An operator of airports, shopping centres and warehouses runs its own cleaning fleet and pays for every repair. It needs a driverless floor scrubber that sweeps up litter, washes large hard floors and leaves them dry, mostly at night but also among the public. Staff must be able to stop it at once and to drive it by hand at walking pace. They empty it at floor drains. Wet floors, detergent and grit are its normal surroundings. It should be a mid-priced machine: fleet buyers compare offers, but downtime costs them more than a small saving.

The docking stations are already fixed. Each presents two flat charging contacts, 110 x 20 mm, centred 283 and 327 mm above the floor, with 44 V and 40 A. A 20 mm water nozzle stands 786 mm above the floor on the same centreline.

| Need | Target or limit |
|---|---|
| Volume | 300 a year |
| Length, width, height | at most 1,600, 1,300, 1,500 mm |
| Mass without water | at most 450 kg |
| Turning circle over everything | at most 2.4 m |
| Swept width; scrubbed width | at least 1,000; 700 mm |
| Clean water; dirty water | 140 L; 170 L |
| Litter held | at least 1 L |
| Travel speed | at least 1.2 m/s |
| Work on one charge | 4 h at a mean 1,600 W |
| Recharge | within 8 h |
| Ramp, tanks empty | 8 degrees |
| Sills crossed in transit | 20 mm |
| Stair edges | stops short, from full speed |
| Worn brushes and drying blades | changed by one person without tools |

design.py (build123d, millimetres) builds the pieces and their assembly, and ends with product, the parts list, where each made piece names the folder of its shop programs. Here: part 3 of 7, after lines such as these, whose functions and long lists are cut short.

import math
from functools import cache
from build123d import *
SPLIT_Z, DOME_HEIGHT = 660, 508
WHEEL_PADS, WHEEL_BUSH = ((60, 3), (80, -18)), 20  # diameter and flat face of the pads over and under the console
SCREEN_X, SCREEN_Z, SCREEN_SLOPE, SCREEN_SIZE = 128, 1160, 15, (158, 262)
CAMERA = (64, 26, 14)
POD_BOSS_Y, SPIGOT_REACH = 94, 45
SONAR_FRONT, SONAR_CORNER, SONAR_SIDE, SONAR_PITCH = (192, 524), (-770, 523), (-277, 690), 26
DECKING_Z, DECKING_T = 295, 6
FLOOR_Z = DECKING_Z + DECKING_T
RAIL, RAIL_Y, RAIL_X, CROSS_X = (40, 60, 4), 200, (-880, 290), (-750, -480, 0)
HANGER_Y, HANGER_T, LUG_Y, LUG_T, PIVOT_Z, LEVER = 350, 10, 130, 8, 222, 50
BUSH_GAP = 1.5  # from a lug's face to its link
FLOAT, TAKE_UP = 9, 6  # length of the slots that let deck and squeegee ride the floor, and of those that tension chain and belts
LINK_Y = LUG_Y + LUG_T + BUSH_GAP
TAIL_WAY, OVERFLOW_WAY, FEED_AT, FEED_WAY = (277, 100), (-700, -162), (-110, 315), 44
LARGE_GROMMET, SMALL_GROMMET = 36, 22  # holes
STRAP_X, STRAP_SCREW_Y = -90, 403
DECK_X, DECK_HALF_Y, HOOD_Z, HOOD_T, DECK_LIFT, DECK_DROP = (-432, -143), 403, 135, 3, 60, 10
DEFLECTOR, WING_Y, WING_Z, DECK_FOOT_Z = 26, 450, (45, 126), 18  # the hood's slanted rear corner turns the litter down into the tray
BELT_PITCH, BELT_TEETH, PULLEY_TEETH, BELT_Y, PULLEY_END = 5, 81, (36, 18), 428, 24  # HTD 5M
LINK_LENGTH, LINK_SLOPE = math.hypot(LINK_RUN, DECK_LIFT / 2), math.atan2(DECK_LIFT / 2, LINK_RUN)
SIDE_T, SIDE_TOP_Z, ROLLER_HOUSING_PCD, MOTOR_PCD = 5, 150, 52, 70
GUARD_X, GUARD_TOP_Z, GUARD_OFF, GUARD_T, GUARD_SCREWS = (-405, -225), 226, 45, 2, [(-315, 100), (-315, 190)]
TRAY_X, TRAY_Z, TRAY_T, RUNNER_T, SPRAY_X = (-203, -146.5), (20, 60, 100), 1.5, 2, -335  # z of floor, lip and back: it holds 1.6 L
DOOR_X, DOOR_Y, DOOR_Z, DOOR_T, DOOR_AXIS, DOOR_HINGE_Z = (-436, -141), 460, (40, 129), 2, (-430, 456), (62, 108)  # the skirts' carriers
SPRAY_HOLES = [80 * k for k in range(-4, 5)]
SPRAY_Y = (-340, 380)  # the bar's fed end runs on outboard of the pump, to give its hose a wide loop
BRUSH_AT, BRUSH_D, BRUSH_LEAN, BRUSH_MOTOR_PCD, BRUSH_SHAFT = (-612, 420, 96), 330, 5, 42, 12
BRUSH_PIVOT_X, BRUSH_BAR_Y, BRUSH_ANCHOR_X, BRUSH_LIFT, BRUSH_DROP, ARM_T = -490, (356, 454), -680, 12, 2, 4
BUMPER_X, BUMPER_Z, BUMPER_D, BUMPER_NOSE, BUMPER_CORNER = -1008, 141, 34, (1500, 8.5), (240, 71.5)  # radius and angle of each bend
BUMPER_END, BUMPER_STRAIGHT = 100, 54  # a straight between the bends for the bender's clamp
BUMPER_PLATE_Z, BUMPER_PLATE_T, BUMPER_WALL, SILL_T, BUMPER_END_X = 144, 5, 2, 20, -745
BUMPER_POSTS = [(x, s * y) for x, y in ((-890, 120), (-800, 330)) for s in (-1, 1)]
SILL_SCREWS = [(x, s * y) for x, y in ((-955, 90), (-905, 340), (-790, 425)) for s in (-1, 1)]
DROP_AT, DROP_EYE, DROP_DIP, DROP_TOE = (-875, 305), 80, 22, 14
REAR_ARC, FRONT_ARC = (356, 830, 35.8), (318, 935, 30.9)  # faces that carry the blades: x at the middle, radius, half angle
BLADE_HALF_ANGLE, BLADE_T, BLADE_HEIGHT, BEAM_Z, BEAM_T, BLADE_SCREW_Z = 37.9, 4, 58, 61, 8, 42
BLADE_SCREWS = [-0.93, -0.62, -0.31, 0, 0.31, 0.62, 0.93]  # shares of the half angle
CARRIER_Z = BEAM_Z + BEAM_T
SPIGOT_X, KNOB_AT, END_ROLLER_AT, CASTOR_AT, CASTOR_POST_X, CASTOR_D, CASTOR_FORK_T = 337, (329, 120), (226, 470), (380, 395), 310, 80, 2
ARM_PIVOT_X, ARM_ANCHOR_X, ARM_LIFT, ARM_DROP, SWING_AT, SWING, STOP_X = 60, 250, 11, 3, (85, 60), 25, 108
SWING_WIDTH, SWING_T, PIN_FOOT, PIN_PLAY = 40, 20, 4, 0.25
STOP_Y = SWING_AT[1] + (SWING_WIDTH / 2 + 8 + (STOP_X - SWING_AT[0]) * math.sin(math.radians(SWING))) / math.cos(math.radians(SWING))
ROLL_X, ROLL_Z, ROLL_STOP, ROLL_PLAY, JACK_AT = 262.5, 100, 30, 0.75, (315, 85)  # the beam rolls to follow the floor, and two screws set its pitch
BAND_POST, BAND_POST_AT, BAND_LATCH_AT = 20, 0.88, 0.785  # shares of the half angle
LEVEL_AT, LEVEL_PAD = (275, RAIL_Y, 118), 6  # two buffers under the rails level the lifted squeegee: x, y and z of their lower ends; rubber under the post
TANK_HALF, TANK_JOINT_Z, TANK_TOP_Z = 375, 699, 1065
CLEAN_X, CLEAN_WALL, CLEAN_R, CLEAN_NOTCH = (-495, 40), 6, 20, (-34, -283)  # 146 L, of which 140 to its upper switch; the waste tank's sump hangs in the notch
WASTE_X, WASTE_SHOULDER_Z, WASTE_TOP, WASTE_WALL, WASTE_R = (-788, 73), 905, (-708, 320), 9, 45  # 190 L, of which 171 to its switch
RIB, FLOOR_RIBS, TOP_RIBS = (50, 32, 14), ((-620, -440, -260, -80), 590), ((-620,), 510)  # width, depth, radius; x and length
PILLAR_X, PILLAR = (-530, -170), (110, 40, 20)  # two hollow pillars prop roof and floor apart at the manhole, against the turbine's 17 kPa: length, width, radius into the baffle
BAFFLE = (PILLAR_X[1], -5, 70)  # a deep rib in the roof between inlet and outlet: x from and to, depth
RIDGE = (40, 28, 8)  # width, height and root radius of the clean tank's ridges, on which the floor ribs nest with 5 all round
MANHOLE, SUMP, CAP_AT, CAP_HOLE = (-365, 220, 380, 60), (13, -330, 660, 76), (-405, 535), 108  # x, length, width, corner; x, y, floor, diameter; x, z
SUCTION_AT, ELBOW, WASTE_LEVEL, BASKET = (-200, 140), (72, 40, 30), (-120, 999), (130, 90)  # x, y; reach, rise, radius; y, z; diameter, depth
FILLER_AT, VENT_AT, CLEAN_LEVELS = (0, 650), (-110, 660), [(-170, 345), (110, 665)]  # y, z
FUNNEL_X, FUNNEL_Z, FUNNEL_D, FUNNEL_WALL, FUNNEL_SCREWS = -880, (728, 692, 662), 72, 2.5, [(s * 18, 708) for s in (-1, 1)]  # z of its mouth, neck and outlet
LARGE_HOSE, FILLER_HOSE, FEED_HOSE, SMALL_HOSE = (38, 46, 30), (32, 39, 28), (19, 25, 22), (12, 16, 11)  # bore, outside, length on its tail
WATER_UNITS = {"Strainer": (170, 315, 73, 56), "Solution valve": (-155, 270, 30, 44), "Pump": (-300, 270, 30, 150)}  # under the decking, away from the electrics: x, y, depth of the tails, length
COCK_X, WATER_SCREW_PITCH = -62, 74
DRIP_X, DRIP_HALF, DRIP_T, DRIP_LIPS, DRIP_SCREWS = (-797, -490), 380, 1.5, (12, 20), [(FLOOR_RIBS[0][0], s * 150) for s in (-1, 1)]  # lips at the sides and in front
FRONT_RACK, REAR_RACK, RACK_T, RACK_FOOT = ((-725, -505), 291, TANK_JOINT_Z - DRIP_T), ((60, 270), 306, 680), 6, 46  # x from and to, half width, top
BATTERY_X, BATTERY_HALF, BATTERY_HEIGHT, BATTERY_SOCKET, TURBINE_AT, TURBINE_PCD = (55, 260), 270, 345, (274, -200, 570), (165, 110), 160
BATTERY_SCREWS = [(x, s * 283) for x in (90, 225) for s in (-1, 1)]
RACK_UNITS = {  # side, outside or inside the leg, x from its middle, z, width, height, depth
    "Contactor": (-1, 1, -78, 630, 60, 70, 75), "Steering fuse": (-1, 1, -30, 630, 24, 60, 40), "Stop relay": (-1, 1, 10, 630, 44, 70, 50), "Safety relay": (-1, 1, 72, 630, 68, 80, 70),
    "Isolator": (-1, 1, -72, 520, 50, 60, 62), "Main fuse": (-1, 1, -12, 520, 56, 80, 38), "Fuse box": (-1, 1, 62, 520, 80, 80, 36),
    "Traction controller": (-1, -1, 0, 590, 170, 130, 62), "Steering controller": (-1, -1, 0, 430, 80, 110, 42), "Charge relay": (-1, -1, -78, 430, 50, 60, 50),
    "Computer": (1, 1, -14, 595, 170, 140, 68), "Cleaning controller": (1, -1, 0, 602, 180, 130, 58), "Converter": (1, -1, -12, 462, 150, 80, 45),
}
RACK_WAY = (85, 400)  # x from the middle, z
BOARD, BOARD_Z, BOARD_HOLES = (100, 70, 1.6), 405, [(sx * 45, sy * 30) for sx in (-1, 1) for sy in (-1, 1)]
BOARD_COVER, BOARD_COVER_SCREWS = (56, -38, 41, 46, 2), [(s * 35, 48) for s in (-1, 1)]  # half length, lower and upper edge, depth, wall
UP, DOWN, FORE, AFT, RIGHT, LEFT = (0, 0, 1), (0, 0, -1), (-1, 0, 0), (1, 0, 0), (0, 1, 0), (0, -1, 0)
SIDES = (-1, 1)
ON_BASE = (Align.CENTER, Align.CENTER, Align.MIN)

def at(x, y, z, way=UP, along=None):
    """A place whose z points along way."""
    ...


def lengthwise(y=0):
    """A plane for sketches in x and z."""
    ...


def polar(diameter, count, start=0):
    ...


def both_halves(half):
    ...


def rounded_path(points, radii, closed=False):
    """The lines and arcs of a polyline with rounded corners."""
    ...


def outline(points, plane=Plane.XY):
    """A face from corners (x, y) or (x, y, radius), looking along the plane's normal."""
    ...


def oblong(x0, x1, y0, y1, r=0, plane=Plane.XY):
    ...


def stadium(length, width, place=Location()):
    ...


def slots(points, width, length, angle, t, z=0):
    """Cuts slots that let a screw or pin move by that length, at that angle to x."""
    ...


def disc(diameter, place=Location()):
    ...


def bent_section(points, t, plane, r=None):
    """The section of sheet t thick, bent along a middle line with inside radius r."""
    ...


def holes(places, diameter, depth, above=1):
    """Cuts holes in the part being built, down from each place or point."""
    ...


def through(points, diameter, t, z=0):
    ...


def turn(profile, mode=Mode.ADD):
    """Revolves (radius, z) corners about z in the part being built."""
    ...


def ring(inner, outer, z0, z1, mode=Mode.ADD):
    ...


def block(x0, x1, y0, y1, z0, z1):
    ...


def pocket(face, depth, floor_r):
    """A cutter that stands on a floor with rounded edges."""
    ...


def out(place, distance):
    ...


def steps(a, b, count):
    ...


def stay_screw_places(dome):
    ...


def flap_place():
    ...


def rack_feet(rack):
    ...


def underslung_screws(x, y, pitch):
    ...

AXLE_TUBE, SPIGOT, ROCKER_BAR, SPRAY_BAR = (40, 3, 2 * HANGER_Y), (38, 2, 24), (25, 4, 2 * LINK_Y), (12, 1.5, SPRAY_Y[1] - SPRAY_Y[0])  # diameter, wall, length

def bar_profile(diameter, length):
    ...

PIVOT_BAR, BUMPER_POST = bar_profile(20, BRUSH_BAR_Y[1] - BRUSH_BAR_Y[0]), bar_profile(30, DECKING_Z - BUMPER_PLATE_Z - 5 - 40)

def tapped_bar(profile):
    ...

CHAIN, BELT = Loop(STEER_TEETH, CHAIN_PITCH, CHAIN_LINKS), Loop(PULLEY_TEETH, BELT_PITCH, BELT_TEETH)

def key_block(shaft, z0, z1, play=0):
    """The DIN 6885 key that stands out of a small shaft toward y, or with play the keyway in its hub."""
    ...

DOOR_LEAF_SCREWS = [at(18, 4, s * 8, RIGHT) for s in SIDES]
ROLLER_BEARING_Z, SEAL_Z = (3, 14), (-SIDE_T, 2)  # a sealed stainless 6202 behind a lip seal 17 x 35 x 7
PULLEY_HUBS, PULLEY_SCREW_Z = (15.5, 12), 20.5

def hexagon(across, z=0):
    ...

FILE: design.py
@cache
def make_pulley(index, bore):
    r, hub = BELT.radii[index] - 0.62, PULLEY_HUBS[index]
    with BuildPart() as pulley:
        with BuildSketch(Plane.XY.offset(-1)):
            Circle(r)
            with PolarLocations(BELT.radii[index] - 1.2, PULLEY_TEETH[index]):
                Circle(1.6, mode=Mode.SUBTRACT)
        extrude(amount=17)
        ring(bore, 2 * hub, 16, PULLEY_END)
        if index:
            ring(bore, 2 * r + 7, -2, -1)
            ring(bore, 2 * r + 7, 16, 17)
        else:
            ring(bore, 21.4, DECK_HALF_Y + SIDE_T + ROLLER_BEARING_Z[1] - BELT_Y, -1)
        through([(0, 0)], bore, 17, -1)
        add(key_block(bore, -8, 28, 0.03), mode=Mode.SUBTRACT)
        holes([at(hub, 0, PULLEY_SCREW_Z, AFT)], 5, hub - bore / 2 + 1)
    return pulley.part


@cache
def make_belt():
    with BuildPart() as belt:
        extrude(BELT.face(1.17).cut(BELT.face(-0.57)).faces()[0], 15, dir=UP)
        with Locations(*BELT.pins(-1.2)):
            Cylinder(1.45, 15, align=ON_BASE)
    return belt.part


@cache
def make_belt_guard():
    """A channel round both belts, closed below; z points inboard from its web."""
    bottom, top, z = DECK_FOOT_Z + GUARD_T / 2, GUARD_TOP_Z - GUARD_T / 2, GUARD_T / 2
    with BuildPart() as guard:
        extrude(bent_section([(bottom, GUARD_OFF + GUARD_T), (bottom, z), (top, z), (top, GUARD_OFF + GUARD_T)], GUARD_T, Plane.YZ.offset(GUARD_X[0] - GUARD_X[1])), GUARD_X[1] - GUARD_X[0])
        through([(GUARD_X[0] - x, z) for x, z in GUARD_SCREWS], 5.5, GUARD_T)
    return guard.part


@cache
def make_guard_end():
    with BuildPart() as end:
        extrude(outline([(0, DECK_FOOT_Z, 2 * GUARD_T), (GUARD_OFF + GUARD_T, DECK_FOOT_Z), (GUARD_OFF + GUARD_T, GUARD_TOP_Z), (0, GUARD_TOP_Z, 2 * GUARD_T)]), GUARD_T)
    return end.part


@cache
def make_door():
    with BuildPart() as door:
        extrude(oblong(DOOR_X[0], DOOR_X[1] - 2, *DOOR_Z, 4), DOOR_T)
    return door.part


@cache
def make_door_hinge():
    """One leaf of a 30 mm butt hinge, about z."""
    with BuildPart() as leaf:
        add(block(4.3, 26, 2, 4, -15, 15))
        add(block(0, 5, 2, 4, 0.1, 15))
        add(Pos(0, 0, 0.1) * Solid.make_cylinder(3.9, 14.9))
        holes(DOOR_LEAF_SCREWS, 4.5, 3)
    return leaf.part


POT_MAGNET = ((0, -8), (2.5, -8), (2.5, 0), (8, 0), (8, DOOR_Y - DECK_HALF_Y - SIDE_T - GUARD_OFF), (0, DOOR_Y - DECK_HALF_Y - SIDE_T - GUARD_OFF))


@cache
def make_skirt():
    with BuildPart() as skirt:
        extrude(oblong(*DOOR_X, 0.5, DOOR_Z[1], 2), BLADE_T)
    return skirt.part


SPRAY_TAIL = at(0, 0, 8, (-1, 1, 0), UP)  # in the frame of the bar's end, whose x points down


@cache
def make_spray_elbow():
    with BuildPart() as elbow:
        turn([(0, -10), (4, -10), (4.5, -8), (4.5, 0), (5.8, 0), (5.8, 15), (0, 15)])
        add(SPRAY_TAIL * Solid.make_cylinder(5.5, 12))
        add(out(SPRAY_TAIL, 12) * Solid.make_cylinder(6, 14))
        holes([(0, 0, 11)], 7, 22, 0)
        holes([out(SPRAY_TAIL, 26)], 6.5, 26)
    return elbow.part


@cache
def make_spray_bar():
    diameter, wall, length = SPRAY_BAR
    with BuildPart() as bar:
        ring(diameter - 2 * wall, diameter, 0, length)
        holes([at(diameter / 2, 0, y - SPRAY_Y[0], AFT) for y in SPRAY_HOLES], 2, wall + 1)
    return bar.part


TRAY_Y = (TRAY_T + 0.5 - DECK_HALF_Y, DECK_HALF_Y + SIDE_T)


@cache
def make_tray():
    front, rear, (floor, lip, back) = TRAY_X[0] + TRAY_T / 2, TRAY_X[1] - TRAY_T / 2, TRAY_Z
    with BuildPart() as tray:
        extrude(bent_section([(front, lip), (front, floor + TRAY_T / 2), (rear, floor + TRAY_T / 2), (rear, back)], TRAY_T, lengthwise(TRAY_Y[1])), TRAY_Y[1] - TRAY_Y[0])
        through([(sum(TRAY_X) / 2, y) for y in steps(-360, 360, 18)], 4.5, TRAY_T, floor)
    return tray.part

@cache
def make_tray_end():
    with BuildPart() as end:
        extrude(oblong(*TRAY_X, TRAY_Z[0], TRAY_Z[2], 2 * TRAY_T), TRAY_T)
    return end.part


@cache
def make_tray_handle():
    """A loop on the tray's end; the shut door keeps it in."""
    reach = DOOR_Y - 3 - TRAY_Y[1] - TRAY_T - GUARD_T / 2
    with BuildPart() as handle:
        extrude(bent_section([(-34, reach), (-34, 0), (34, 0), (34, reach)], GUARD_T, lengthwise(8)), 16)
    return handle.part


# ======== Side brushes
def brush_place(side):
    return Pos(BRUSH_AT[0], side * BRUSH_AT[1], BRUSH_AT[2]) * Rot(0, -BRUSH_LEAN, 0)


@cache
def make_brush_arm(side):
    if side < 0:
        return mirror(make_brush_arm(1), Plane.XZ)
    pivot, pin = ((brush_place(1).inverse() * Pos(BRUSH_PIVOT_X, 0, z)).position for z in (PIVOT_Z, PIVOT_Z + LEVER))
    inner, outer = BRUSH_BAR_Y[0] - BUSH_GAP - ARM_T / 2 - BRUSH_AT[1], BRUSH_BAR_Y[1] + BUSH_GAP + ARM_T / 2 - BRUSH_AT[1]
    base = [(-42, 16), (-42, -1), (60, -1), (60, 16)]
    cheek = base + [(pivot.X + 24, pivot.Z - 4, 14), (pivot.X + 4, pivot.Z + 24, 14)]
    lever = base + [(pivot.X + 22, pivot.Z - 6, 14), (pin.X + 12, pin.Z + 13, 10), (pin.X - 12, pin.Z + 13, 10), (pivot.X - 24, pivot.Z + 4, 20)]
    with BuildPart() as arm:
        extrude(outline(cheek, lengthwise(outer + 5)), outer + 5)
        extrude(outline(lever, lengthwise()), 5 - inner)
        extrude(bent_section([(inner, 200), (inner, ARM_T / 2), (outer, ARM_T / 2), (outer, 200)], ARM_T, Plane.YZ.offset(-50), 5), 230, mode=Mode.INTERSECT)
        holes([at(pivot.X, outer + 5, pivot.Z, RIGHT)], 12, outer - inner + 10)
        holes([at(pin.X, inner + 5, pin.Z, RIGHT)], 8.3, 10)
        through([(0, 0)], 26.3, ARM_T)
        through(polar(BRUSH_MOTOR_PCD, 4, 45), 5.5, ARM_T)
    return arm.part


BRUSH_HUB, HUB_PIN = (24, -41, -7, -27), (4, -15)  # across flats, bottom, top, floor of the bore; diameter, z


@cache
def make_brush_hub():
    across, bottom, top, floor = BRUSH_HUB
    with BuildPart() as hub:
        extrude(hexagon(across, bottom), top - bottom)
        holes([(0, 0, top)], BRUSH_SHAFT, top - floor)
        holes([(0, 0, floor)], 8, floor - bottom + 1)
        holes([at(across / 2, 0, HUB_PIN[1], AFT)], HUB_PIN[0], across + 1)
    return hub.part


@cache
def make_side_brush():
    r = BRUSH_D / 2
    with BuildPart() as brush:
        turn([(4.5, -50), (43, -50), (r - 2, -81), (r, -78), (43, -42), (43, -31), (32, -21), (4.5, -21)])
        extrude(hexagon(BRUSH_HUB[0] + 0.2, BRUSH_HUB[1]), 22, mode=Mode.SUBTRACT)
    return brush.part


# ======== Bumper
def bumper_edges(inset=0, z=0):
    """The bar's middle line, or a line that far inside it, from the left end to the right."""
    (r1, a1), (r2, a2) = BUMPER_NOSE, BUMPER_CORNER
    way = lambda a, s: Vector(-math.cos(math.radians(a)), s * math.sin(math.radians(a)))
    nose = lambda a, s: Vector(BUMPER_X + r1, 0, z) + way(a, s) * (r1 - inset)
    corner = lambda a, s: nose(a1, s) + way(a1 + 90, s) * BUMPER_STRAIGHT + (way(a, s) - way(a1, s)) * (r2 - inset)
    end = lambda s: corner(a1 + a2, s) + way(a1 + a2 + 90, s) * BUMPER_END
    return [
        Edge.make_line(end(-1), corner(a1 + a2, -1)), Edge.make_three_point_arc(corner(a1 + a2, -1), corner(a1 + a2 / 2, -1), corner(a1, -1)),
        Edge.make_line(corner(a1, -1), nose(a1, -1)), Edge.make_three_point_arc(nose(a1, -1), nose(0, 1), nose(a1, 1)), Edge.make_line(nose(a1, 1), corner(a1, 1)),
        Edge.make_three_point_arc(corner(a1, 1), corner(a1 + a2 / 2, 1), corner(a1 + a2, 1)), Edge.make_line(corner(a1 + a2, 1), end(1)),
    ]


def bumper_face(inset):
    edges = bumper_edges(inset)
    return Face(Wire([*edges, Edge.make_line(edges[-1] @ 1, edges[0] @ 0)]))


def behind_bumper():
    return outline(both_halves([(-600, -520), (BUMPER_END_X, -520), (BUMPER_END_X, -400, 30), (-775, -300, 40), (-855, -270, 30)]), Plane.XY.offset(-1))


@cache
def make_bumper_bar():
    edges = bumper_edges()
    start = at(*(edges[0] @ 0), edges[0] % 0)
    with BuildPart() as bar:
        sweep(Face(disc(BUMPER_D, start).outer_wire(), [disc(BUMPER_D - 2 * BUMPER_WALL, start).outer_wire()]), Wire(edges))
    return bar.part


@cache
def make_bumper_plate():
    tongues = [oblong(-1020, -900, s * 110 - 25, s * 110 + 25) for s in SIDES] + [oblong(-840, -790, -520, 520)]
    with BuildPart() as plate:
        extrude(tongues, BUMPER_PLATE_T)
        extrude(bumper_face(16.8), BUMPER_PLATE_T, dir=UP, mode=Mode.INTERSECT)
        extrude(bumper_face(26), BUMPER_PLATE_T, dir=UP)
        extrude(behind_bumper(), BUMPER_PLATE_T + 2, mode=Mode.SUBTRACT)
        through(BUMPER_POSTS, 9, BUMPER_PLATE_T)
        through(SILL_SCREWS, 5.5, BUMPER_PLATE_T)
    return plate.part


SILL_INSET, SILL_EDGE, SILL_HOLE, SILL_PILOT = 16, 10, 34, (3.8, 15.5)


@cache
def make_sill():
    with BuildPart() as sill:
        extrude(bumper_face(SILL_INSET), SILL_T, dir=UP)
        fillet(sill.faces().sort_by(Axis.Z)[-1].edges().sort_by(Axis.X)[:-1], SILL_EDGE)
        extrude(behind_bumper(), SILL_T + 2, mode=Mode.SUBTRACT)
        through(BUMPER_POSTS, SILL_HOLE, SILL_T)
        holes([at(x, y, 0, DOWN) for x, y in SILL_SCREWS], *SILL_PILOT)
        with Locations(*[(x, y, SILL_PILOT[1]) for x, y in SILL_SCREWS]):  # the drill's point
            Cone(SILL_PILOT[0] / 2, 0, 0.3 * SILL_PILOT[0], align=ON_BASE, mode=Mode.SUBTRACT)
    return sill.part


@cache
def make_bumper_post():
    return tapped_bar(BUMPER_POST)


RUBBER_MOUNT = ((4, 0), (15, 0), (15, 2), (13, 12), (13, 28), (15, 38), (15, 40), (4, 40), (4, 58), (0, 58), (0, 11), (4, 11))


@cache
def make_underslung(kind):
    """The sensors that hang under the decking on two M5 screws."""
    half_x, half_y, height, pitch = {"scanner": (30, 30, 64, 40), "drop": (10, 18, DROP_EYE + 10, 24), "switch": (10, 18, 62, 24)}[kind]
    with BuildPart() as sensor:
        extrude(oblong(-half_x, half_x, -half_y, half_y, 4), -height)
        radius, length = {"scanner": (24, 52), "drop": (7, 16), "switch": (2, 96)}[kind]
        add((Pos(0, 0, 3 - DROP_EYE) * Rot(0, -90 - DROP_DIP, 0) if kind == "drop" else Pos(0, 0, -height - length)) * Solid.make_cylinder(radius, length))
        holes(underslung_screws(0, 0, pitch), 5, 10, 0)
    return sensor.part


# ======== Squeegee
def arc_place(arc, share, offset, z, way):
    """A place on one of the beam's arcs, offset outward, facing rearward (1) or forward (-1)."""
    x, r, half = arc
    a = math.radians(share * half)
    return at(x - r + (r + offset) * math.cos(a), (r + offset) * math.sin(a), z, (way * math.cos(a), way * math.sin(a), 0), UP)


def arc_edge(arc, offset, half=None):
    return Edge.make_three_point_arc(*[arc_place(arc, share * (half or arc[2]) / arc[2], offset, 0, 1).position for share in (-1, 0, 1)])


def between(a, b):
    return Face(Wire([a, Edge.make_line(a @ 1, b @ 1), b, Edge.make_line(b @ 0, a @ 0)]))


LAYERS = {"wall": (-4, 0, 22, BEAM_Z, 4), "blade": (0, BLADE_T, 0.5, BLADE_HEIGHT, 4.5), "band": (BLADE_T, BLADE_T + 1.5, 28, 56, 4.5)}  # from and to, bottom, top, holes


@cache
def make_squeegee_layer(name, way):
    """A wall of the beam, a blade or its clamp band, at the rear (1) or the front (-1)."""
    arc, (a, b, z0, z1, hole) = REAR_ARC if way > 0 else FRONT_ARC, LAYERS[name]
    half = BLADE_HALF_ANGLE if (name, way) == ("blade", 1) else None
    with BuildPart() as layer:
        extrude(Pos(0, 0, z0) * between(arc_edge(arc, way * a, half), arc_edge(arc, way * b, half)), z1 - z0, dir=UP)
        if (name, way) != ("band", 1):  # the rear blade hangs on pins, under a plain band that two latches stretch
            holes([arc_place(arc, share, way * b, BLADE_SCREW_Z, way) for share in BLADE_SCREWS], hole, b - a + 1)
        if (name, way) == ("blade", -1):  # notches let the water in
            add([arc_place(arc, share, 0, 0, way) * block(-1, 11, -3, 3, -1, 6) for share in steps(-0.84, 0.84, 7)], mode=Mode.SUBTRACT)
    return layer.part


@cache
def make_beam_top():
    with BuildPart() as top:
        extrude(between(arc_edge(FRONT_ARC, -6, 31.4), arc_edge(REAR_ARC, 6)), BEAM_T, dir=UP)
        for s in SIDES:
            extrude(oblong(240, CASTOR_POST_X + 16, s * CASTOR_AT[1] - 22, s * CASTOR_AT[1] + 22, 10), BEAM_T)
            extrude(disc(34, Pos(END_ROLLER_AT[0], s * END_ROLLER_AT[1])), BEAM_T)
        through([(SPIGOT_X, 0)], 32, BEAM_T)
        through([(x, s * y) for x, y in (KNOB_AT, END_ROLLER_AT, (CASTOR_POST_X, CASTOR_AT[1])) for s in SIDES], 8, BEAM_T)
    return top.part


def band_post(side):
    """The middle of the face that a post turns to the rear band; its y points inboard."""
    return arc_place(REAR_ARC, side * BAND_POST_AT, LAYERS["band"][1] + 0.5, BLADE_SCREW_Z, 1) * Rot(0, 0, 90 - 90 * side)


def band_latch(side):
    return arc_place(REAR_ARC, side * BAND_LATCH_AT, LAYERS["band"][1], BLADE_SCREW_Z, 1) * Rot(0, 0, 90 - 90 * side)


@cache
def make_band_post():
    with BuildPart() as post:
        extrude(oblong(-BAND_POST / 2, BAND_POST / 2, -BAND_POST / 2, BAND_POST / 2), CARRIER_Z - LAYERS["band"][2])
    return post.part


@cache
def make_band_latch():
    post, half = band_latch(1).inverse() * band_post(1), BAND_POST / 2
    with BuildPart() as latch:
        add(block(-9, 9, -12, 12, 0, 9))
        extrude(outline([(-14, 9), (-14, 17, 3), (6, 17, 6), (40, 7), (40, 4), (12, 9)], Plane.YZ.offset(-8)), 16)
        hook = [(44, 13), (24, BAND_POST + 1.2), (-half - 1, BAND_POST + 1.2), (-half - 1, 6)]
        extrude(post * bent_section(hook, 2, Plane.YZ.offset(-6), 0.4), 12)
    return latch.part


@cache
def make_thumb_screw():
    with BuildPart() as screw:  # DIN 653 M4 x 10
        turn([(0, -10), (1.6, -10), (2, -9.6), (2, 0), (8, 0), (8, 3.5, 0.5), (0, 3.5)])
    return screw.part


LEVEL_POST = tuple(bar_profile(20, DECKING_Z - RAIL[1] - LEVEL_AT[2] - LEVEL_PAD))
LEVEL_BUFFER = ((9.8, -20), (13, -20), (13, LEVEL_PAD, 7), (0, LEVEL_PAD), (0, 0), (9.8, 0))


@cache
def make_carrier():
    """Its two ears meet the buffers wherever the squeegee has swung."""
    with BuildPart() as carrier:
        extrude(outline(both_halves([(ROLL_X, -100, 10), (244, -120, 10), (244, -278, 12), (284, -278, 12), (300, -145, 20), (352, -145, 15), (352, -30, 6), (307, -30, 25)])), LUG_T)
        through([(JACK_AT[0], s * JACK_AT[1]) for s in SIDES], 6, LUG_T)
        slots([(KNOB_AT[0] + 15, s * KNOB_AT[1]) for s in SIDES], 9, 30, 0, LUG_T)  # open to the rear: a snagged squeegee breaks away
    return carrier.part


PIN_LINK_Z = PIN_FOOT + PIN_PLAY + 1.5  # a link's near face, over the pin's foot and the bush's flange
PIN_LENGTH = PIN_LINK_Z + SWING_T + PIN_PLAY
SWING_PIN = [(5.25, 0), (16, 0), (16, PIN_FOOT), (9.98, PIN_FOOT), (9.98, PIN_LENGTH - 0.8), (9.2, PIN_LENGTH), (5.25, PIN_LENGTH)]
SWING_BUSH = ((10.025, -1.5), (15, -1.5), (15, 0), (11.52, 0), (11.52, SWING_T), (10.025, SWING_T))
BUSH_SEAT = 23


@cache
def make_swing_link():
    with BuildPart() as link:
        extrude(stadium(LINK_LENGTH + SWING_WIDTH, SWING_WIDTH, Pos(LINK_LENGTH / 2, 0)), SWING_T)
        through([(0, 0), (LINK_LENGTH, 0)], BUSH_SEAT, SWING_T)
    return link.part


@cache
def make_yoke():
    x, y = SWING_AT[0] + LINK_LENGTH, SWING_AT[1]
    with BuildPart() as yoke:
        extrude(oblong(x - 20, ROLL_X - PIN_LINK_Z + 1, -y - 20, y + 20, 10), LUG_T)
        through([(x, s * y) for s in SIDES], 10, LUG_T)
    return yoke.part


def roll_plate(foot, t, bore, stop):
    """A plate that stands across the roll axis, with the hole for the stop screw above it."""
    z = CARRIER_Z + LUG_T - ROLL_Z
    with BuildPart() as plate:
        extrude(outline([(-foot, z), (foot, z), (20, 0, 20), (14, ROLL_STOP + 15, 10), (-14, ROLL_STOP + 15, 10), (-20, 0, 20)]), t)
        through([(0, 0)], bore, t)
        through([(0, ROLL_STOP)], stop, t)
    return plate.part


@cache
def make_roll_block():
    return roll_plate(21, SWING_T, BUSH_SEAT, 8 + 2 * ROLL_PLAY)


@cache
def make_roll_lug():
    return roll_plate(45, LUG_T, 10, 8)


@cache
def make_arm_base():
    with BuildPart() as base:
        extrude(oblong(48, 125, -LINK_Y, LINK_Y), LUG_T)
        through([(x, s * y) for x, y in (SWING_AT, (STOP_X, STOP_Y)) for s in SIDES], 10, LUG_T)
    return base.part


@cache
def make_arm_cheek():
    with BuildPart() as cheek:
        extrude(outline([(44, CARRIER_Z - 5, 4), (129, CARRIER_Z - 5, 4), (129, 85, 10), (74, PIVOT_Z + 19, 14), (42, PIVOT_Z + 19, 14)]), LUG_T)
        through([(ARM_PIVOT_X, PIVOT_Z)], 12, LUG_T)
    return cheek.part


@cache
def make_arm_lever():
    top = PIVOT_Z + LEVER
    with BuildPart() as lever:
        extrude(outline([(52, CARRIER_Z + LUG_T), (112, CARRIER_Z + LUG_T), (ARM_PIVOT_X + 19, top + 12, 10), (ARM_PIVOT_X - 13, top + 12, 10)]), LUG_T)
        slots([(ARM_PIVOT_X + FLOAT / 2, top)], 8.3, FLOAT, 0, LUG_T)
    return lever.part


FORK_UNDER_Z = 88
CASTOR_SLEEVE = [(4, -12), (12, -12), (12, -0.15), (6.35, -0.15), (6.35, CASTOR_FORK_T + 0.15), (4, CASTOR_FORK_T + 0.15)]  # screwed up its post, it sets how far the blades bend
CASTOR_WHEEL = ((4.15, -14.6), (10, -14.6), (12, -9), (27, -9), (28, -12), (CASTOR_D / 2, -12, 6), (CASTOR_D / 2, 12, 6), (28, 12), (27, 9), (12, 9), (10, 14.6), (4.15, 14.6))
END_ROLLER = ((5.05, 0.3), (12, 0.3), (13, 6), (47, 6, 4), (47, 29.7, 4), (5.05, 29.7))


@cache
def make_castor_fork():
    x, z = CASTOR_AT[0] - CASTOR_POST_X, CASTOR_D / 2 - FORK_UNDER_Z
    with BuildPart() as fork:
        extrude(outline([(-20, 4), (56, 4), (56, -6), (x + 20, z - 11, 10), (x - 8, z - 16, 10), (34, -15, 6), (-20, -15, 4)], lengthwise(20)), 40)
        extrude(bent_section([(-16, -80), (-16, 1), (16, 1), (16, -80)], CASTOR_FORK_T, Plane.YZ.offset(-30)), 130, mode=Mode.INTERSECT)
        through([(0, 0)], 13, CASTOR_FORK_T)
        holes([at(x, 18, z, RIGHT)], 8.3, 37)
    return fork.part


# ======== Tanks and racks
def rims(form, z):
    """The edges where ribs or ridges meet a tank's face at height z."""
    face = form.faces().filter_by(Plane.XY).filter_by(lambda face: abs(face.center().Z - z) < 0.01).sort_by(SortBy.AREA)[-1]
    return [edge for wire in face.inner_wires() for edge in wire.edges()]


def rib(x, length, width, z, way, radius, along=RIGHT):
    """A bar across or along the machine, rounded where it ends at height z, that reaches that way."""
    return pocket(stadium(length, width, at(x, 0, z, way, along)), 80, radius)


@cache
def clean_form(wall=0):
    (places, length), (width, height, root), top = FLOOR_RIBS, RIDGE, TANK_JOINT_Z - wall
    x0, x1, y, notch_x, notch_y, r = CLEAN_X[0] + wall, CLEAN_X[1] - wall, TANK_HALF - wall, CLEAN_NOTCH[0] - wall, CLEAN_NOTCH[1] + wall, CLEAN_R + 4 - wall
    with BuildPart() as form:
        extrude(outline([(x0, -y, r), (notch_x, -y, r), (notch_x, notch_y, 14 + wall), (x1, notch_y, r), (x1, y, r), (x0, y, r)], Plane.XY.offset(top)), FLOOR_Z + wall - top)
        fillet(form.faces().filter_by(Plane.XY).edges(), CLEAN_R - wall)
        add([rib(x, length - RIB[0] + width - 2 * wall, width - 2 * wall, top + height, DOWN, RIB[2] - wall) for x in places[1:]])
        fillet(rims(form, top), root + wall)
    return form.part


def clean_port(y, z):
    return at(CLEAN_X[0], y, z, FORE)


def waste_port(y, z):
    return at(WASTE_X[1], y, z, AFT)


SUCTION_PORTS = [at(SUCTION_AT[0], s * SUCTION_AT[1], TANK_TOP_Z) for s in SIDES]  # from the squeegee, to the turbine
FEED_PORT, DRAIN_PORT, CAP_PORT = at(*FEED_AT, FLOOR_Z, DOWN), at(*SUMP[:3], DOWN), at(CAP_AT[0], -TANK_HALF, CAP_AT[1], LEFT)  # both tanks empty through their floors
CLEAN_HOLES = {FILLER_HOSE[0]: [clean_port(*FILLER_AT)], FEED_HOSE[0]: [FEED_PORT], SMALL_HOSE[0]: [clean_port(*VENT_AT)], SMALL_GROMMET: [clean_port(*p) for p in CLEAN_LEVELS]}
WASTE_HOLES = {LARGE_HOSE[0]: [*SUCTION_PORTS, DRAIN_PORT], SMALL_GROMMET: [waste_port(*WASTE_LEVEL)]}
WASTE_CORE = [(WASTE_X[0], TANK_HALF, TANK_JOINT_Z + WASTE_R), (WASTE_X[0], TANK_HALF, WASTE_SHOULDER_Z), (*WASTE_TOP, TANK_TOP_Z - WASTE_R)]  # front, half width, z


@cache
def make_clean_tank():
    with BuildPart() as tank:
        add(clean_form())
        add(clean_form(CLEAN_WALL), mode=Mode.SUBTRACT)
        holes([CAP_PORT], CAP_HOLE, CLEAN_WALL + 1)
        for diameter, places in CLEAN_HOLES.items():
            holes(places, diameter, CLEAN_WALL + 1)
    return tank.part


@cache
def waste_form(wall=0):
    (width, depth, radius), (front, rear, deep), floor, roof = RIB, BAFFLE, TANK_JOINT_Z + wall, TANK_TOP_Z - wall
    with BuildPart() as form:
        loft([oblong(x + WASTE_R, WASTE_X[1] - WASTE_R, WASTE_R - y, y - WASTE_R, 0, Plane.XY.offset(z)) for x, y, z in WASTE_CORE], ruled=True)
        offset(amount=WASTE_R - wall)
        add(pocket(disc(SUMP[3] - 2 * wall, Pos(*SUMP[:2], SUMP[2] + wall)), 100, 12 - wall))
        fillet(form.edges(Select.NEW), 6 + wall)
        for (places, length), z, way in ((FLOOR_RIBS, floor, DOWN), (TOP_RIBS, roof, UP)):
            add([rib(x, length + 2 * wall, width + 2 * wall, z - way[2] * depth, way, radius + wall) for x in places], mode=Mode.SUBTRACT)
        add(rib((front + rear) / 2, rear - front + 2 * wall, width + 2 * wall, roof - deep, UP, radius + wall, AFT), mode=Mode.SUBTRACT)
        extrude([stadium(PILLAR[0] + 2 * wall, PILLAR[1] + 2 * wall, at(x, 0, floor - 1, UP, RIGHT)) for x in PILLAR_X], roof - floor + 2, mode=Mode.SUBTRACT)
        fillet(form.edges(Select.NEW).filter_by_position(Axis.Z, floor + 1, roof - 1), PILLAR[2] - wall)
        for z in (floor, roof):
            fillet(rims(form, z), radius - wall)
    return form.part


def manhole(grow=0, z=TANK_TOP_Z):
    x, length, width, r = MANHOLE
    return oblong(x - length / 2 - grow, x + length / 2 + grow, -width / 2 - grow, width / 2 + grow, r + grow, Plane.XY.offset(z))


@cache
def make_waste_tank():
    with BuildPart() as tank:
        add(waste_form())
        add(waste_form(WASTE_WALL), mode=Mode.SUBTRACT)
        extrude(manhole(), -WASTE_WALL - 1, mode=Mode.SUBTRACT)
        for diameter, places in WASTE_HOLES.items():
            holes(places, diameter, WASTE_WALL + 1)
    return tank.part


@cache
def make_lid_seal():
    with BuildPart() as seal:
        extrude(manhole(20), 10)  # the lid lies on it alone, and the vacuum draws it 3 down
        extrude(manhole(), -WASTE_WALL - 2)
        extrude(manhole(-3, TANK_TOP_Z - 14), 30, mode=Mode.SUBTRACT)
    return seal.part


@cache
def make_strap():
    core = outline(both_halves([(600, WASTE_R - TANK_HALF)] + [(z, WASTE_R - y) for _, y, z in WASTE_CORE[1:]]), Plane((STRAP_X + 20, 0, 0), UP, FORE))
    with BuildPart() as strap:
        extrude(Face(core.outer_wire().offset_2d(WASTE_R + 2)), 40, dir=FORE)
        add(block(STRAP_X - 20, STRAP_X + 20, -415, 415, SPLIT_Z, SPLIT_Z + 2))
        extrude(Face(core.outer_wire().offset_2d(WASTE_R)), 40, dir=FORE, mode=Mode.SUBTRACT)
        add(block(STRAP_X - 21, STRAP_X + 21, -420, 420, 500, SPLIT_Z), mode=Mode.SUBTRACT)
        through([(STRAP_X, s * STRAP_SCREW_Y) for s in SIDES], 4.5, 2, SPLIT_Z)
    return strap.part


def hose_tail(hose, wall):
    """It ends flush with the inside of the tank's wall."""
    r, bore, tip, barb = hose[0] / 2, 0.4 * hose[0] - 1, hose[2] + 8, hose[0] / 40
    return ((bore, -wall), (r - 1, -wall), (r, 1 - wall), (r, 0), (r + 6, 0), (r + 6, 4), (r, 4), (r, tip - 5), (r + barb, tip - 5), (r - barb, tip), (bore, tip))


def hose_end(hose):
    """The end of a hose with its clip, from the tip of the tail back."""
    bore, r, length = hose[0] / 2 - 0.3, hose[1] / 2, hose[2]
    return ((bore, 0), (r, 0), (r, 8 - length), (r + 1, 8 - length), (r + 1, 1 - length), (r, 1 - length), (r, -length), (bore, -length))


ELBOW_TIP = at(ELBOW[0], 0, ELBOW[1], AFT)


@cache
def make_hose_elbow():
    r, bore, under = LARGE_HOSE[0] / 2, LARGE_HOSE[0] / 2 - 3.5, -WASTE_WALL
    path = rounded_path([Vector(0, 0, 4), Vector(0, 0, ELBOW[1]), ELBOW_TIP.position], (0, ELBOW[2], 0))
    with BuildPart() as elbow:
        turn([(bore, under - 17), (r - 2.5, under - 17), (r - 1.4, under - 12.2), (r - 2, under - 12.2), (r - 2, under - 2), (r, under - 2), (r, 0), (r + 6, 0), (r + 6, 4), (bore, 4)])
        sweep(Face(disc(2 * r, Pos(0, 0, 4)).outer_wire(), [disc(2 * bore, Pos(0, 0, 4)).outer_wire()]), path)
    return elbow.part


def grommet(hole, t):
    r, lip = hole / 2, hole / 20
    return ((r - 3, -t - 2), (r, -t - 2), (r + lip, -t - 1), (r + lip, -t), (r, -t), (r, 0), (r + 2, 0), (r + 2, 2), (r - 3, 2))


LEVEL_SWITCH = ((0, -60), (7, -60), (7, -20), (8.5, -17), (8.5, 0), (13, 0), (13, 8), (4, 8), (4, 16), (0, 16))  # its float at rest; the upper switches are turned so that it swings up, and act 12 above their holes
HOSE_CUFF = ((18.4, 0), (24, 0), (24, 22), (23, 23), (23, 28), (18.4, 28))
DRAIN_CUFF = ((19, -40), (23.8, -40), (23.8, 72), (19, 72))
DRAIN_PLUG = ((0, -24), (18, -24), (19.6, -20), (19.6, 0), (23, 0), (23, 5), (8, 7), (8, 16, 2), (0, 16))


@cache
def make_float_valve():
    """It snaps on the outlet's stub; its slots face the tank's wall, away from the inlet."""
    with BuildPart() as cage:
        turn([(17.05, 0), (19, 0), (19, -8), (35, -12), (35, -95, 6), (0, -95), (0, -93), (33, -93, 4), (33, -13.5), (19, -10), (17.05, -10)])
        with Locations((0, 0, -52)), PolarLocations(34, 9, 10, 180):
            Box(8, 6, 70, mode=Mode.SUBTRACT)
    return cage.part


@cache
def make_litter_basket():
    """It snaps on the inlet's stub and hangs plumb under it, at the manhole's edge; it is open at the top between four spokes, and its slots face away from the outlet."""
    r, depth = BASKET[0] / 2, BASKET[1]
    with BuildPart() as basket:  # 1 L
        turn([(17.05, 0), (20, 0), (20, -10), (17.05, -10)])
        turn([(r - 2, -2), (r, -2), (r, -depth, 6), (0, -depth), (0, 2 - depth), (r - 2, 2 - depth, 4)])
        with Locations((0, 0, -6)), PolarLocations((r + 18) / 2, 4, 45):
            Box(r - 20, 3, 8)
        with Locations((0, 0, -6 - depth / 2)), PolarLocations(r - 1, 17, 185, 180):
            Box(16, 6, depth - 16, mode=Mode.SUBTRACT)
    return basket.part


CAP_RING = ((48, -CLEAN_WALL), (CAP_HOLE / 2, -CLEAN_WALL), (CAP_HOLE / 2, 0), (62, 0), (62, 5), (48, 5))


@cache
def make_tank_cap():
    with BuildPart() as cap:
        turn([(45, -4), (48, -4), (48, 5), (56, 5), (56, 8, 2), (0, 8), (0, 5), (45, 5)])
        extrude(stadium(84, 12, Pos(0, 0, 8)), 6)
    return cap.part


def spout_place():
    return flap_place() * at(0, 0, -SPIGOT_REACH, DOWN)


@cache
def make_fill_spout():
    """A rubber elbow on the front pod's spigot; it pours into the funnel across an air gap, and lifts away with the dome."""
    place, (bore, outside, grip) = Plane(spout_place()), FILLER_HOSE
    corner = place.origin + place.z_dir * ((FUNNEL_X - place.origin.X) / place.z_dir.X)
    points = [Vector(0, 0, -grip), *(place.to_local_coords(p) for p in (corner, Vector(FUNNEL_X, 0, FUNNEL_Z[0] + 8)))]
    with BuildPart() as spout:
        sweep(Face(disc(outside, Pos(points[0])).outer_wire(), [disc(bore - 0.6, Pos(points[0])).outer_wire()]), rounded_path(points, (0, 22, 0)))
        ring(outside - 1, outside + 2, 1 - grip, 8 - grip)
    return spout.part


FUNNEL_TIP = at(FUNNEL_X + FUNNEL_Z[1] - FUNNEL_Z[2] + FILLER_HOSE[2] + 6, 0, FUNNEL_Z[2], AFT)


@cache
def make_funnel():
    (mouth, neck, outlet), r, local = FUNNEL_Z, FILLER_HOSE[0] / 2, Pos(-FUNNEL_X, 0)
    path = rounded_path([Vector(0, 0, neck), Vector(0, 0, outlet), (local * FUNNEL_TIP).position], (0, neck - outlet, 0))
    bosses = [local * at(DRIP_X[0], y, z, AFT) for y, z in FUNNEL_SCREWS]
    with BuildPart() as cup:
        turn([(0, neck), (r, neck), (FUNNEL_D / 2, mouth), (0, mouth)])
        extrude([disc(11, boss) for boss in bosses], FUNNEL_X - DRIP_X[0])
        add(block(0, DRIP_X[0] - FUNNEL_X, FUNNEL_SCREWS[0][0], FUNNEL_SCREWS[1][0], FUNNEL_SCREWS[0][1] - 1.5, FUNNEL_SCREWS[0][1] + 1.5))
        turn([(0, neck), (r - FUNNEL_WALL, neck), (FUNNEL_D / 2 - FUNNEL_WALL, mouth), (0, mouth)], Mode.SUBTRACT)
        sweep(Face(disc(2 * r, Pos(0, 0, neck)).outer_wire(), [disc(2 * (r - FUNNEL_WALL), Pos(0, 0, neck)).outer_wire()]), path)
        holes(bosses, 3.4, 14)
    return cup.part


@cache
def make_drip_tray():
    """It lies between the waste tank and the electrics, and sheds what runs down the tank behind them."""
    (front, rear), z, side = DRIP_X, TANK_JOINT_Z - DRIP_T / 2, DRIP_HALF + DRIP_T / 2
    with BuildPart() as tray:
        extrude(bent_section([(-side, z + DRIP_LIPS[0]), (-side, z), (side, z), (side, z + DRIP_LIPS[0])], DRIP_T, Plane.YZ.offset(front + 6)), rear - front - 6)
        extrude(bent_section([(front + DRIP_T / 2, z + DRIP_LIPS[1]), (front + DRIP_T / 2, z), (front + 10, z)], DRIP_T, lengthwise(DRIP_HALF - 5)), 2 * DRIP_HALF - 10)
        through(DRIP_SCREWS, 5.5, DRIP_T, TANK_JOINT_Z - DRIP_T)
        holes([at(front, y, z, FORE) for y, z in FUNNEL_SCREWS], 4.5, DRIP_T + 1)
    return tray.part


def water_place(name):
    return at(*WATER_UNITS[name][:2], DECKING_Z, DOWN)


def water_tail(name, way):
    """The tip of a unit's front (-1) or rear (1) hose tail."""
    x, y, depth, length = WATER_UNITS[name]
    reach = COCK_X - 50 if (name, way) == ("Strainer", -1) else way * (length / 2 + 12)
    return at(x + reach, y, DECKING_Z - depth, (way, 0, 0))


@cache
def make_water_unit(name):
    """Pump, valve, or the strainer behind its cock; each hangs by a flange, with z down."""
    *_, depth, length = WATER_UNITS[name]
    along = lambda x0, x1, r: at(x0, 0, depth, AFT) * Solid.make_cylinder(r, x1 - x0)
    with BuildPart() as unit:
        extrude(oblong(-length / 2, length / 2, -WATER_SCREW_PITCH / 2 - 7, WATER_SCREW_PITCH / 2 + 7, 4), 3)
        through(underslung_screws(0, 0, WATER_SCREW_PITCH), 5.5, 3)
        extrude(oblong(-length / 2 + 4, length / 2 - 4, -12, 12, 4), depth)
        add([along(-length / 2, length / 2, 28 if name == "Pump" else 20), along(-length / 2 - 12, length / 2 + 12, SMALL_HOSE[0] / 2)])
        if name == "Strainer":
            turn([(0, depth - 24), (27, depth - 24), (27, depth + 57, 8), (0, depth + 57)])  # its bowl
            add([along(COCK_X - 26, 0, 17), along(COCK_X - 50, 0, FEED_HOSE[0] / 2), Pos(COCK_X, 0, depth) * Solid.make_cylinder(FEED_HOSE[0] / 2, 52), at(COCK_X, 0, depth, LEFT) * Solid.make_cylinder(10, 29)])
            holes([at(COCK_X, -29, depth, LEFT)], 8.1, 10)
    return unit.part


@cache
def make_cock_lever():
    """Along the hose it feeds, half way it shuts, and turned down it drains the tank."""
    with BuildPart() as lever:
        extrude(stadium(84, 16, Pos(34, 0)), 4)
        add(Pos(0, 0, -9) * Solid.make_cylinder(4, 9))
    return lever.part


def rack_place(side, face, x, z):
    (x0, x1), half, _ = FRONT_RACK
    return at((x0 + x1) / 2 + x, side * (half + face * RACK_T / 2), z, (0, side * face, 0), (-side * face, 0, 0))


def unit_place(name):
    return rack_place(*RACK_UNITS[name][:4])


def unit_screws(name):
    return [unit_place(name) * Pos(0, s * (RACK_UNITS[name][5] / 2 + 7)) for s in SIDES]


def board_posts():
    return [rack_place(-1, 1, 0, BOARD_Z) * Pos(*p) for p in BOARD_HOLES]


def board_cover_screws():
    return [rack_place(-1, 1, 0, BOARD_Z) * Pos(*p) for p in BOARD_COVER_SCREWS]

@cache
def make_board_cover():
    """A hood over the board, open below for its leads."""
    half, low, high, depth, wall = BOARD_COVER
    with BuildPart() as cover:
        extrude(outline([(-half, low), (half, low), (half, high, 5), (-half, high, 5)]), depth)
        extrude(outline([(-44, high), (44, high), (44, high + 13, 5), (-44, high + 13, 5)]), 3)
        extrude(outline([(wall - half, low), (half - wall, low), (half - wall, high - wall, 3), (wall - half, high - wall, 3)]), depth - wall, mode=Mode.SUBTRACT)
        through(BOARD_COVER_SCREWS, 5.5, 3)
    return cover.part


def turbine_screws():
    return [(TURBINE_AT[0] + x, TURBINE_AT[1] + y) for x, y in polar(TURBINE_PCD, 3, 90)]


def rack_sheet(rack):
    (x0, x1), half, top = rack
    foot, top = FLOOR_Z + RACK_T / 2, top - RACK_T / 2
    extrude(bent_section([(-half - RACK_FOOT, foot), (-half, foot), (-half, top), (half, top), (half, foot), (half + RACK_FOOT, foot)], RACK_T, Plane.YZ.offset(x0)), x1 - x0)
    through(rack_feet(rack), 6.6, RACK_T, FLOOR_Z)


@cache
def make_front_rack():
    with BuildPart() as rack:
        rack_sheet(FRONT_RACK)
        holes([p for name in RACK_UNITS for p in unit_screws(name)] + board_cover_screws(), 5, RACK_T + 1)
        holes(board_posts(), 3, RACK_T + 1)
        through(DRIP_SCREWS, 5, RACK_T, FRONT_RACK[2] - RACK_T)
        holes([rack_place(s, 1, *RACK_WAY) for s in SIDES], LARGE_GROMMET, RACK_T + 1)
    return rack.part


@cache
def make_rear_rack():
    with BuildPart() as rack:
        rack_sheet(REAR_RACK)
        through(turbine_screws(), 5, RACK_T, REAR_RACK[2] - RACK_T)
        holes(stay_screw_places(False), 6, RACK_T + 1)
    return rack.part


@cache
def make_rack_unit(name):
    """A bought unit on a flange with two screw holes."""
    width, height, depth = RACK_UNITS[name][4:]
    with BuildPart() as unit:
        extrude(oblong(-width / 2, width / 2, -height / 2 - 14, height / 2 + 14, 4), 3)
        through([(0, s * (height / 2 + 7)) for s in SIDES], 5.5, 3)
        extrude(oblong(-width / 2, width / 2, -height / 2, height / 2, 4), depth - 10)
        if "controller" in name or name in ("Computer", "Converter"):
            add([block(x - 1.5, x + 1.5, 24 - height / 2, height / 2 - 4, depth - 10, depth) for x in steps(8 - width / 2, width / 2 - 8, width // 14)])
            add([block(x - 9, x + 9, 4 - height / 2, 18 - height / 2, depth - 10, depth - 2) for x in steps(16 - width / 2, width / 2 - 16, width // 40)])  # keyed sockets
        else:
            add([Pos(0, s * height / 4, depth - 10) * Solid.make_cone(9, 7, 10) for s in SIDES])  # terminals under rubber boots
        if name == "Isolator":
            add(block(-20, 20, -5, 5, depth - 10, depth + 16))  # its handle
    return unit.part


@cache
def make_board():
    length, width, t = BOARD
    with BuildPart() as board:
        extrude(oblong(-length / 2, length / 2, -width / 2, width / 2), t)
        through(BOARD_HOLES, 3.2, t)
    return board.part


@cache
def make_battery():
    (x0, x1), (x, y, z) = BATTERY_X, BATTERY_SOCKET
    with BuildPart() as battery:
        extrude(oblong(x0, x1, -BATTERY_HALF, BATTERY_HALF, 8), BATTERY_HEIGHT)
        extrude(oblong(x0 + 12, x1 - 12, -BATTERY_HALF - 25, BATTERY_HALF + 25, 6), 4)
        through(BATTERY_SCREWS, 6.6, 4)
        for s in SIDES:  # lifting handles
            extrude(bent_section([(x0 + 45, BATTERY_HEIGHT), (x0 + 45, BATTERY_HEIGHT + 21), (x1 - 45, BATTERY_HEIGHT + 21), (x1 - 45, BATTERY_HEIGHT)], 5, lengthwise(s * 200 + 10)), 20)
        add([block(x1, x + 14, y - 28, y + 28, z - FLOOR_Z, z - FLOOR_Z + 60), block(x1, x1 + 12, 185, 215, 290, 310)])  # shrouded power socket, and the management system's
        holes([at(x, y + s * 13, z - FLOOR_Z, DOWN) for s in SIDES], 12, 21)
    return battery.part


@cache
def make_battery_plug():
    with BuildPart() as plug:
        extrude(oblong(-13, 13, -28, 28, 4), 55)
        add([Pos(0, s * 13, -20) * Solid.make_cylinder(6.01, 20) for s in SIDES])
    return plug.part


EXHAUST = at(102, 50, 115, AFT)


@cache
def make_turbine():
    with BuildPart() as turbine:
        turn([(0, 0), (90, 0), (90, 4), (50, 4), (50, 92), (72, 96), (72, 180, 10), (19, 184), (19, 215), (15, 215), (15, 170), (0, 170)])
        add(out(EXHAUST, -102) * Solid.make_cylinder(19, 102))
        through(polar(TURBINE_PCD, 3, 90), 5.5, 4)
    return turbine.part


# ======== Sensors and controls, bought
LIDAR_WINDOW = ((3, 0), (51, 0), (51, 50), (0, 50), (0, 9), (3, 9))
LIDAR_CAP = ((0, 50), (51.5, 50), (51.5, 78, 3), (0, 78))
STOP_BODY = ((0, -42), (11, -42), (11, 0), (14.5, 0), (14.5, 9, 1), (9.1, 9), (9.1, 0), (0, 0))
STOP_HEAD = ((0, 5), (9, 5), (9, 14), (14, 14), (14, 20), (20, 23), (20, 32, 5), (0, 33))
PUSH_BUTTON = ((0, -30), (9.5, -30), (9.5, 0), (12, 0), (11, 2), (8, 2), (8, 1.5), (0, 1.5))
TOGGLE = ((0, -30), (6, -30), (6, 0), (9, 0), (9, 3), (5, 9), (2, 10), (3.5, 28, 3), (0, 30))
WHEEL_SENDER = ((0, -48), (16, -48), (16, WHEEL_PADS[1][1]), (WHEEL_BUSH / 2, WHEEL_PADS[1][1]), (WHEEL_BUSH / 2, 9), (6.05, 9), (6.05, -38), (0, -38))
SENDER_SHAFT = ((0, -37.8), (6, -37.8), (6, 35.5), (5.5, 36), (0, 36))
CRANK_HANDLE = ((0, -14), (4, -14), (4, 0), (11, 0), (13, 76, 3), (0, 76))
DOCK_SENSOR, DOCK_CAMERA = ((0, -22), (17.9, -22), (17.9, 0, 1), (0, 0)), ((0, -3), (6, -3), (7.9, 0), (7.9, 16), (0, 16))
HATCH_STUD = ((0, -10), (3, -10), (4.2, -8), (4.2, 0), (9, 0), (9, 2.5), (4.2, 2.5), (4.2, 7.5), (3, 9.5), (0, 9.5))
BUMPER_PLUG = ((0, -14), (BUMPER_D / 2 - 2.5, -14), (BUMPER_D / 2 - 1.5, -11), (BUMPER_D / 2 - 1.5, 0), (BUMPER_D / 2, 0), (BUMPER_D / 2, 4, 3), (0, 4))
SPRAY_PLUG = ((0, -8), (4.2, -8), (4.7, -6), (4.7, 0), (5.8, 0), (5.8, 3), (0, 3))
BUSH = ((5.025, -1), (9, -1), (9, 0), (6.02, 0), (6.02, 8), (5.025, 8))


@cache
def make_sonar(wall):
    with BuildPart() as sonar:
        extrude(stadium(58, 32), 3)
        fillet(sonar.faces().sort_by(Axis.Z)[-1].edges(), 1.5)
        with GridLocations(SONAR_PITCH, 0, 2, 1):
            Cylinder(8.9, 18, align=(Align.CENTER, Align.CENTER, Align.MAX))
            Cylinder(10.5, 4.5, align=ON_BASE)
        with Locations((0, 0, -wall - 4.8)), GridLocations(SONAR_PITCH, 0, 2, 1):  # barbs
            Cone(8.9, 9.4, 4, align=ON_BASE)
        holes([(s * SONAR_PITCH / 2, 0, 4.5) for s in SIDES], 16, 1.5)
    return sonar.part


@cache
def make_camera():
    length, width, depth = CAMERA
    with BuildPart() as camera:
        extrude(oblong(-length / 2, length / 2, -width / 2, width / 2, 2), -depth)
        holes([(x, 0, 0) for x in (-19, 0, 19)], 9, 1)
    return camera.part


@cache
def make_screen():
    with BuildPart() as screen:
        extrude(oblong(-SCREEN_SIZE[0] / 2, SCREEN_SIZE[0] / 2, -SCREEN_SIZE[1] / 2, SCREEN_SIZE[1] / 2, 8), 2.5)
        extrude(oblong(-62, 66, -120, 120, 6), -22)
    return screen.part


# ======== Standard parts
TAPER_ROLLER_BEARING_BORE = 35  # bore
TAPER_ROLLER_BEARING_OD = 72  # outside diameter
TAPER_ROLLER_BEARING_T = 18.25  # width in all, back to back
TAPER_ROLLER_BEARING_B = 17  # width of the inner ring
TAPER_ROLLER_BEARING_CW = 15  # width of the outer ring
TAPER_ROLLER_BEARING_RI = 1.5  # inner ring: corner radius at the back, smallest
TAPER_ROLLER_BEARING_RO = 1.5  # outer ring: corner radius at the back, smallest
TAPER_ROLLER_BEARING_ROLLER = 8.7  # roller diameter, middle
TAPER_ROLLER_BEARING_N = 17  # rollers
TAPER_ROLLER_BEARING_ANGLE = 13.856  # outer raceway from the axis
TAPER_ROLLER_BEARING_LEAN = 11.931  # roller axis from the shaft's axis
TAPER_ROLLER_BEARING_APEX = -117.359  # height where the cones meet
TAPER_ROLLER_BEARING_S = 129.395  # from there to the roller's middle


def make_taper_roller_bearing_outer_ring():
    slope = math.tan(math.radians(TAPER_ROLLER_BEARING_ANGLE))
    with BuildPart() as ring:
        Cylinder(TAPER_ROLLER_BEARING_OD / 2, TAPER_ROLLER_BEARING_CW, align=(Align.CENTER, Align.CENTER, Align.MIN))
        fillet(ring.edges().filter_by(GeomType.CIRCLE).sort_by(Axis.Z)[0], TAPER_ROLLER_BEARING_RO)
        Cone(0.04 - TAPER_ROLLER_BEARING_APEX * slope, 0.04 + (TAPER_ROLLER_BEARING_CW - TAPER_ROLLER_BEARING_APEX) * slope, TAPER_ROLLER_BEARING_CW, align=(Align.CENTER, Align.CENTER, Align.MIN), mode=Mode.SUBTRACT)
    return ring.part
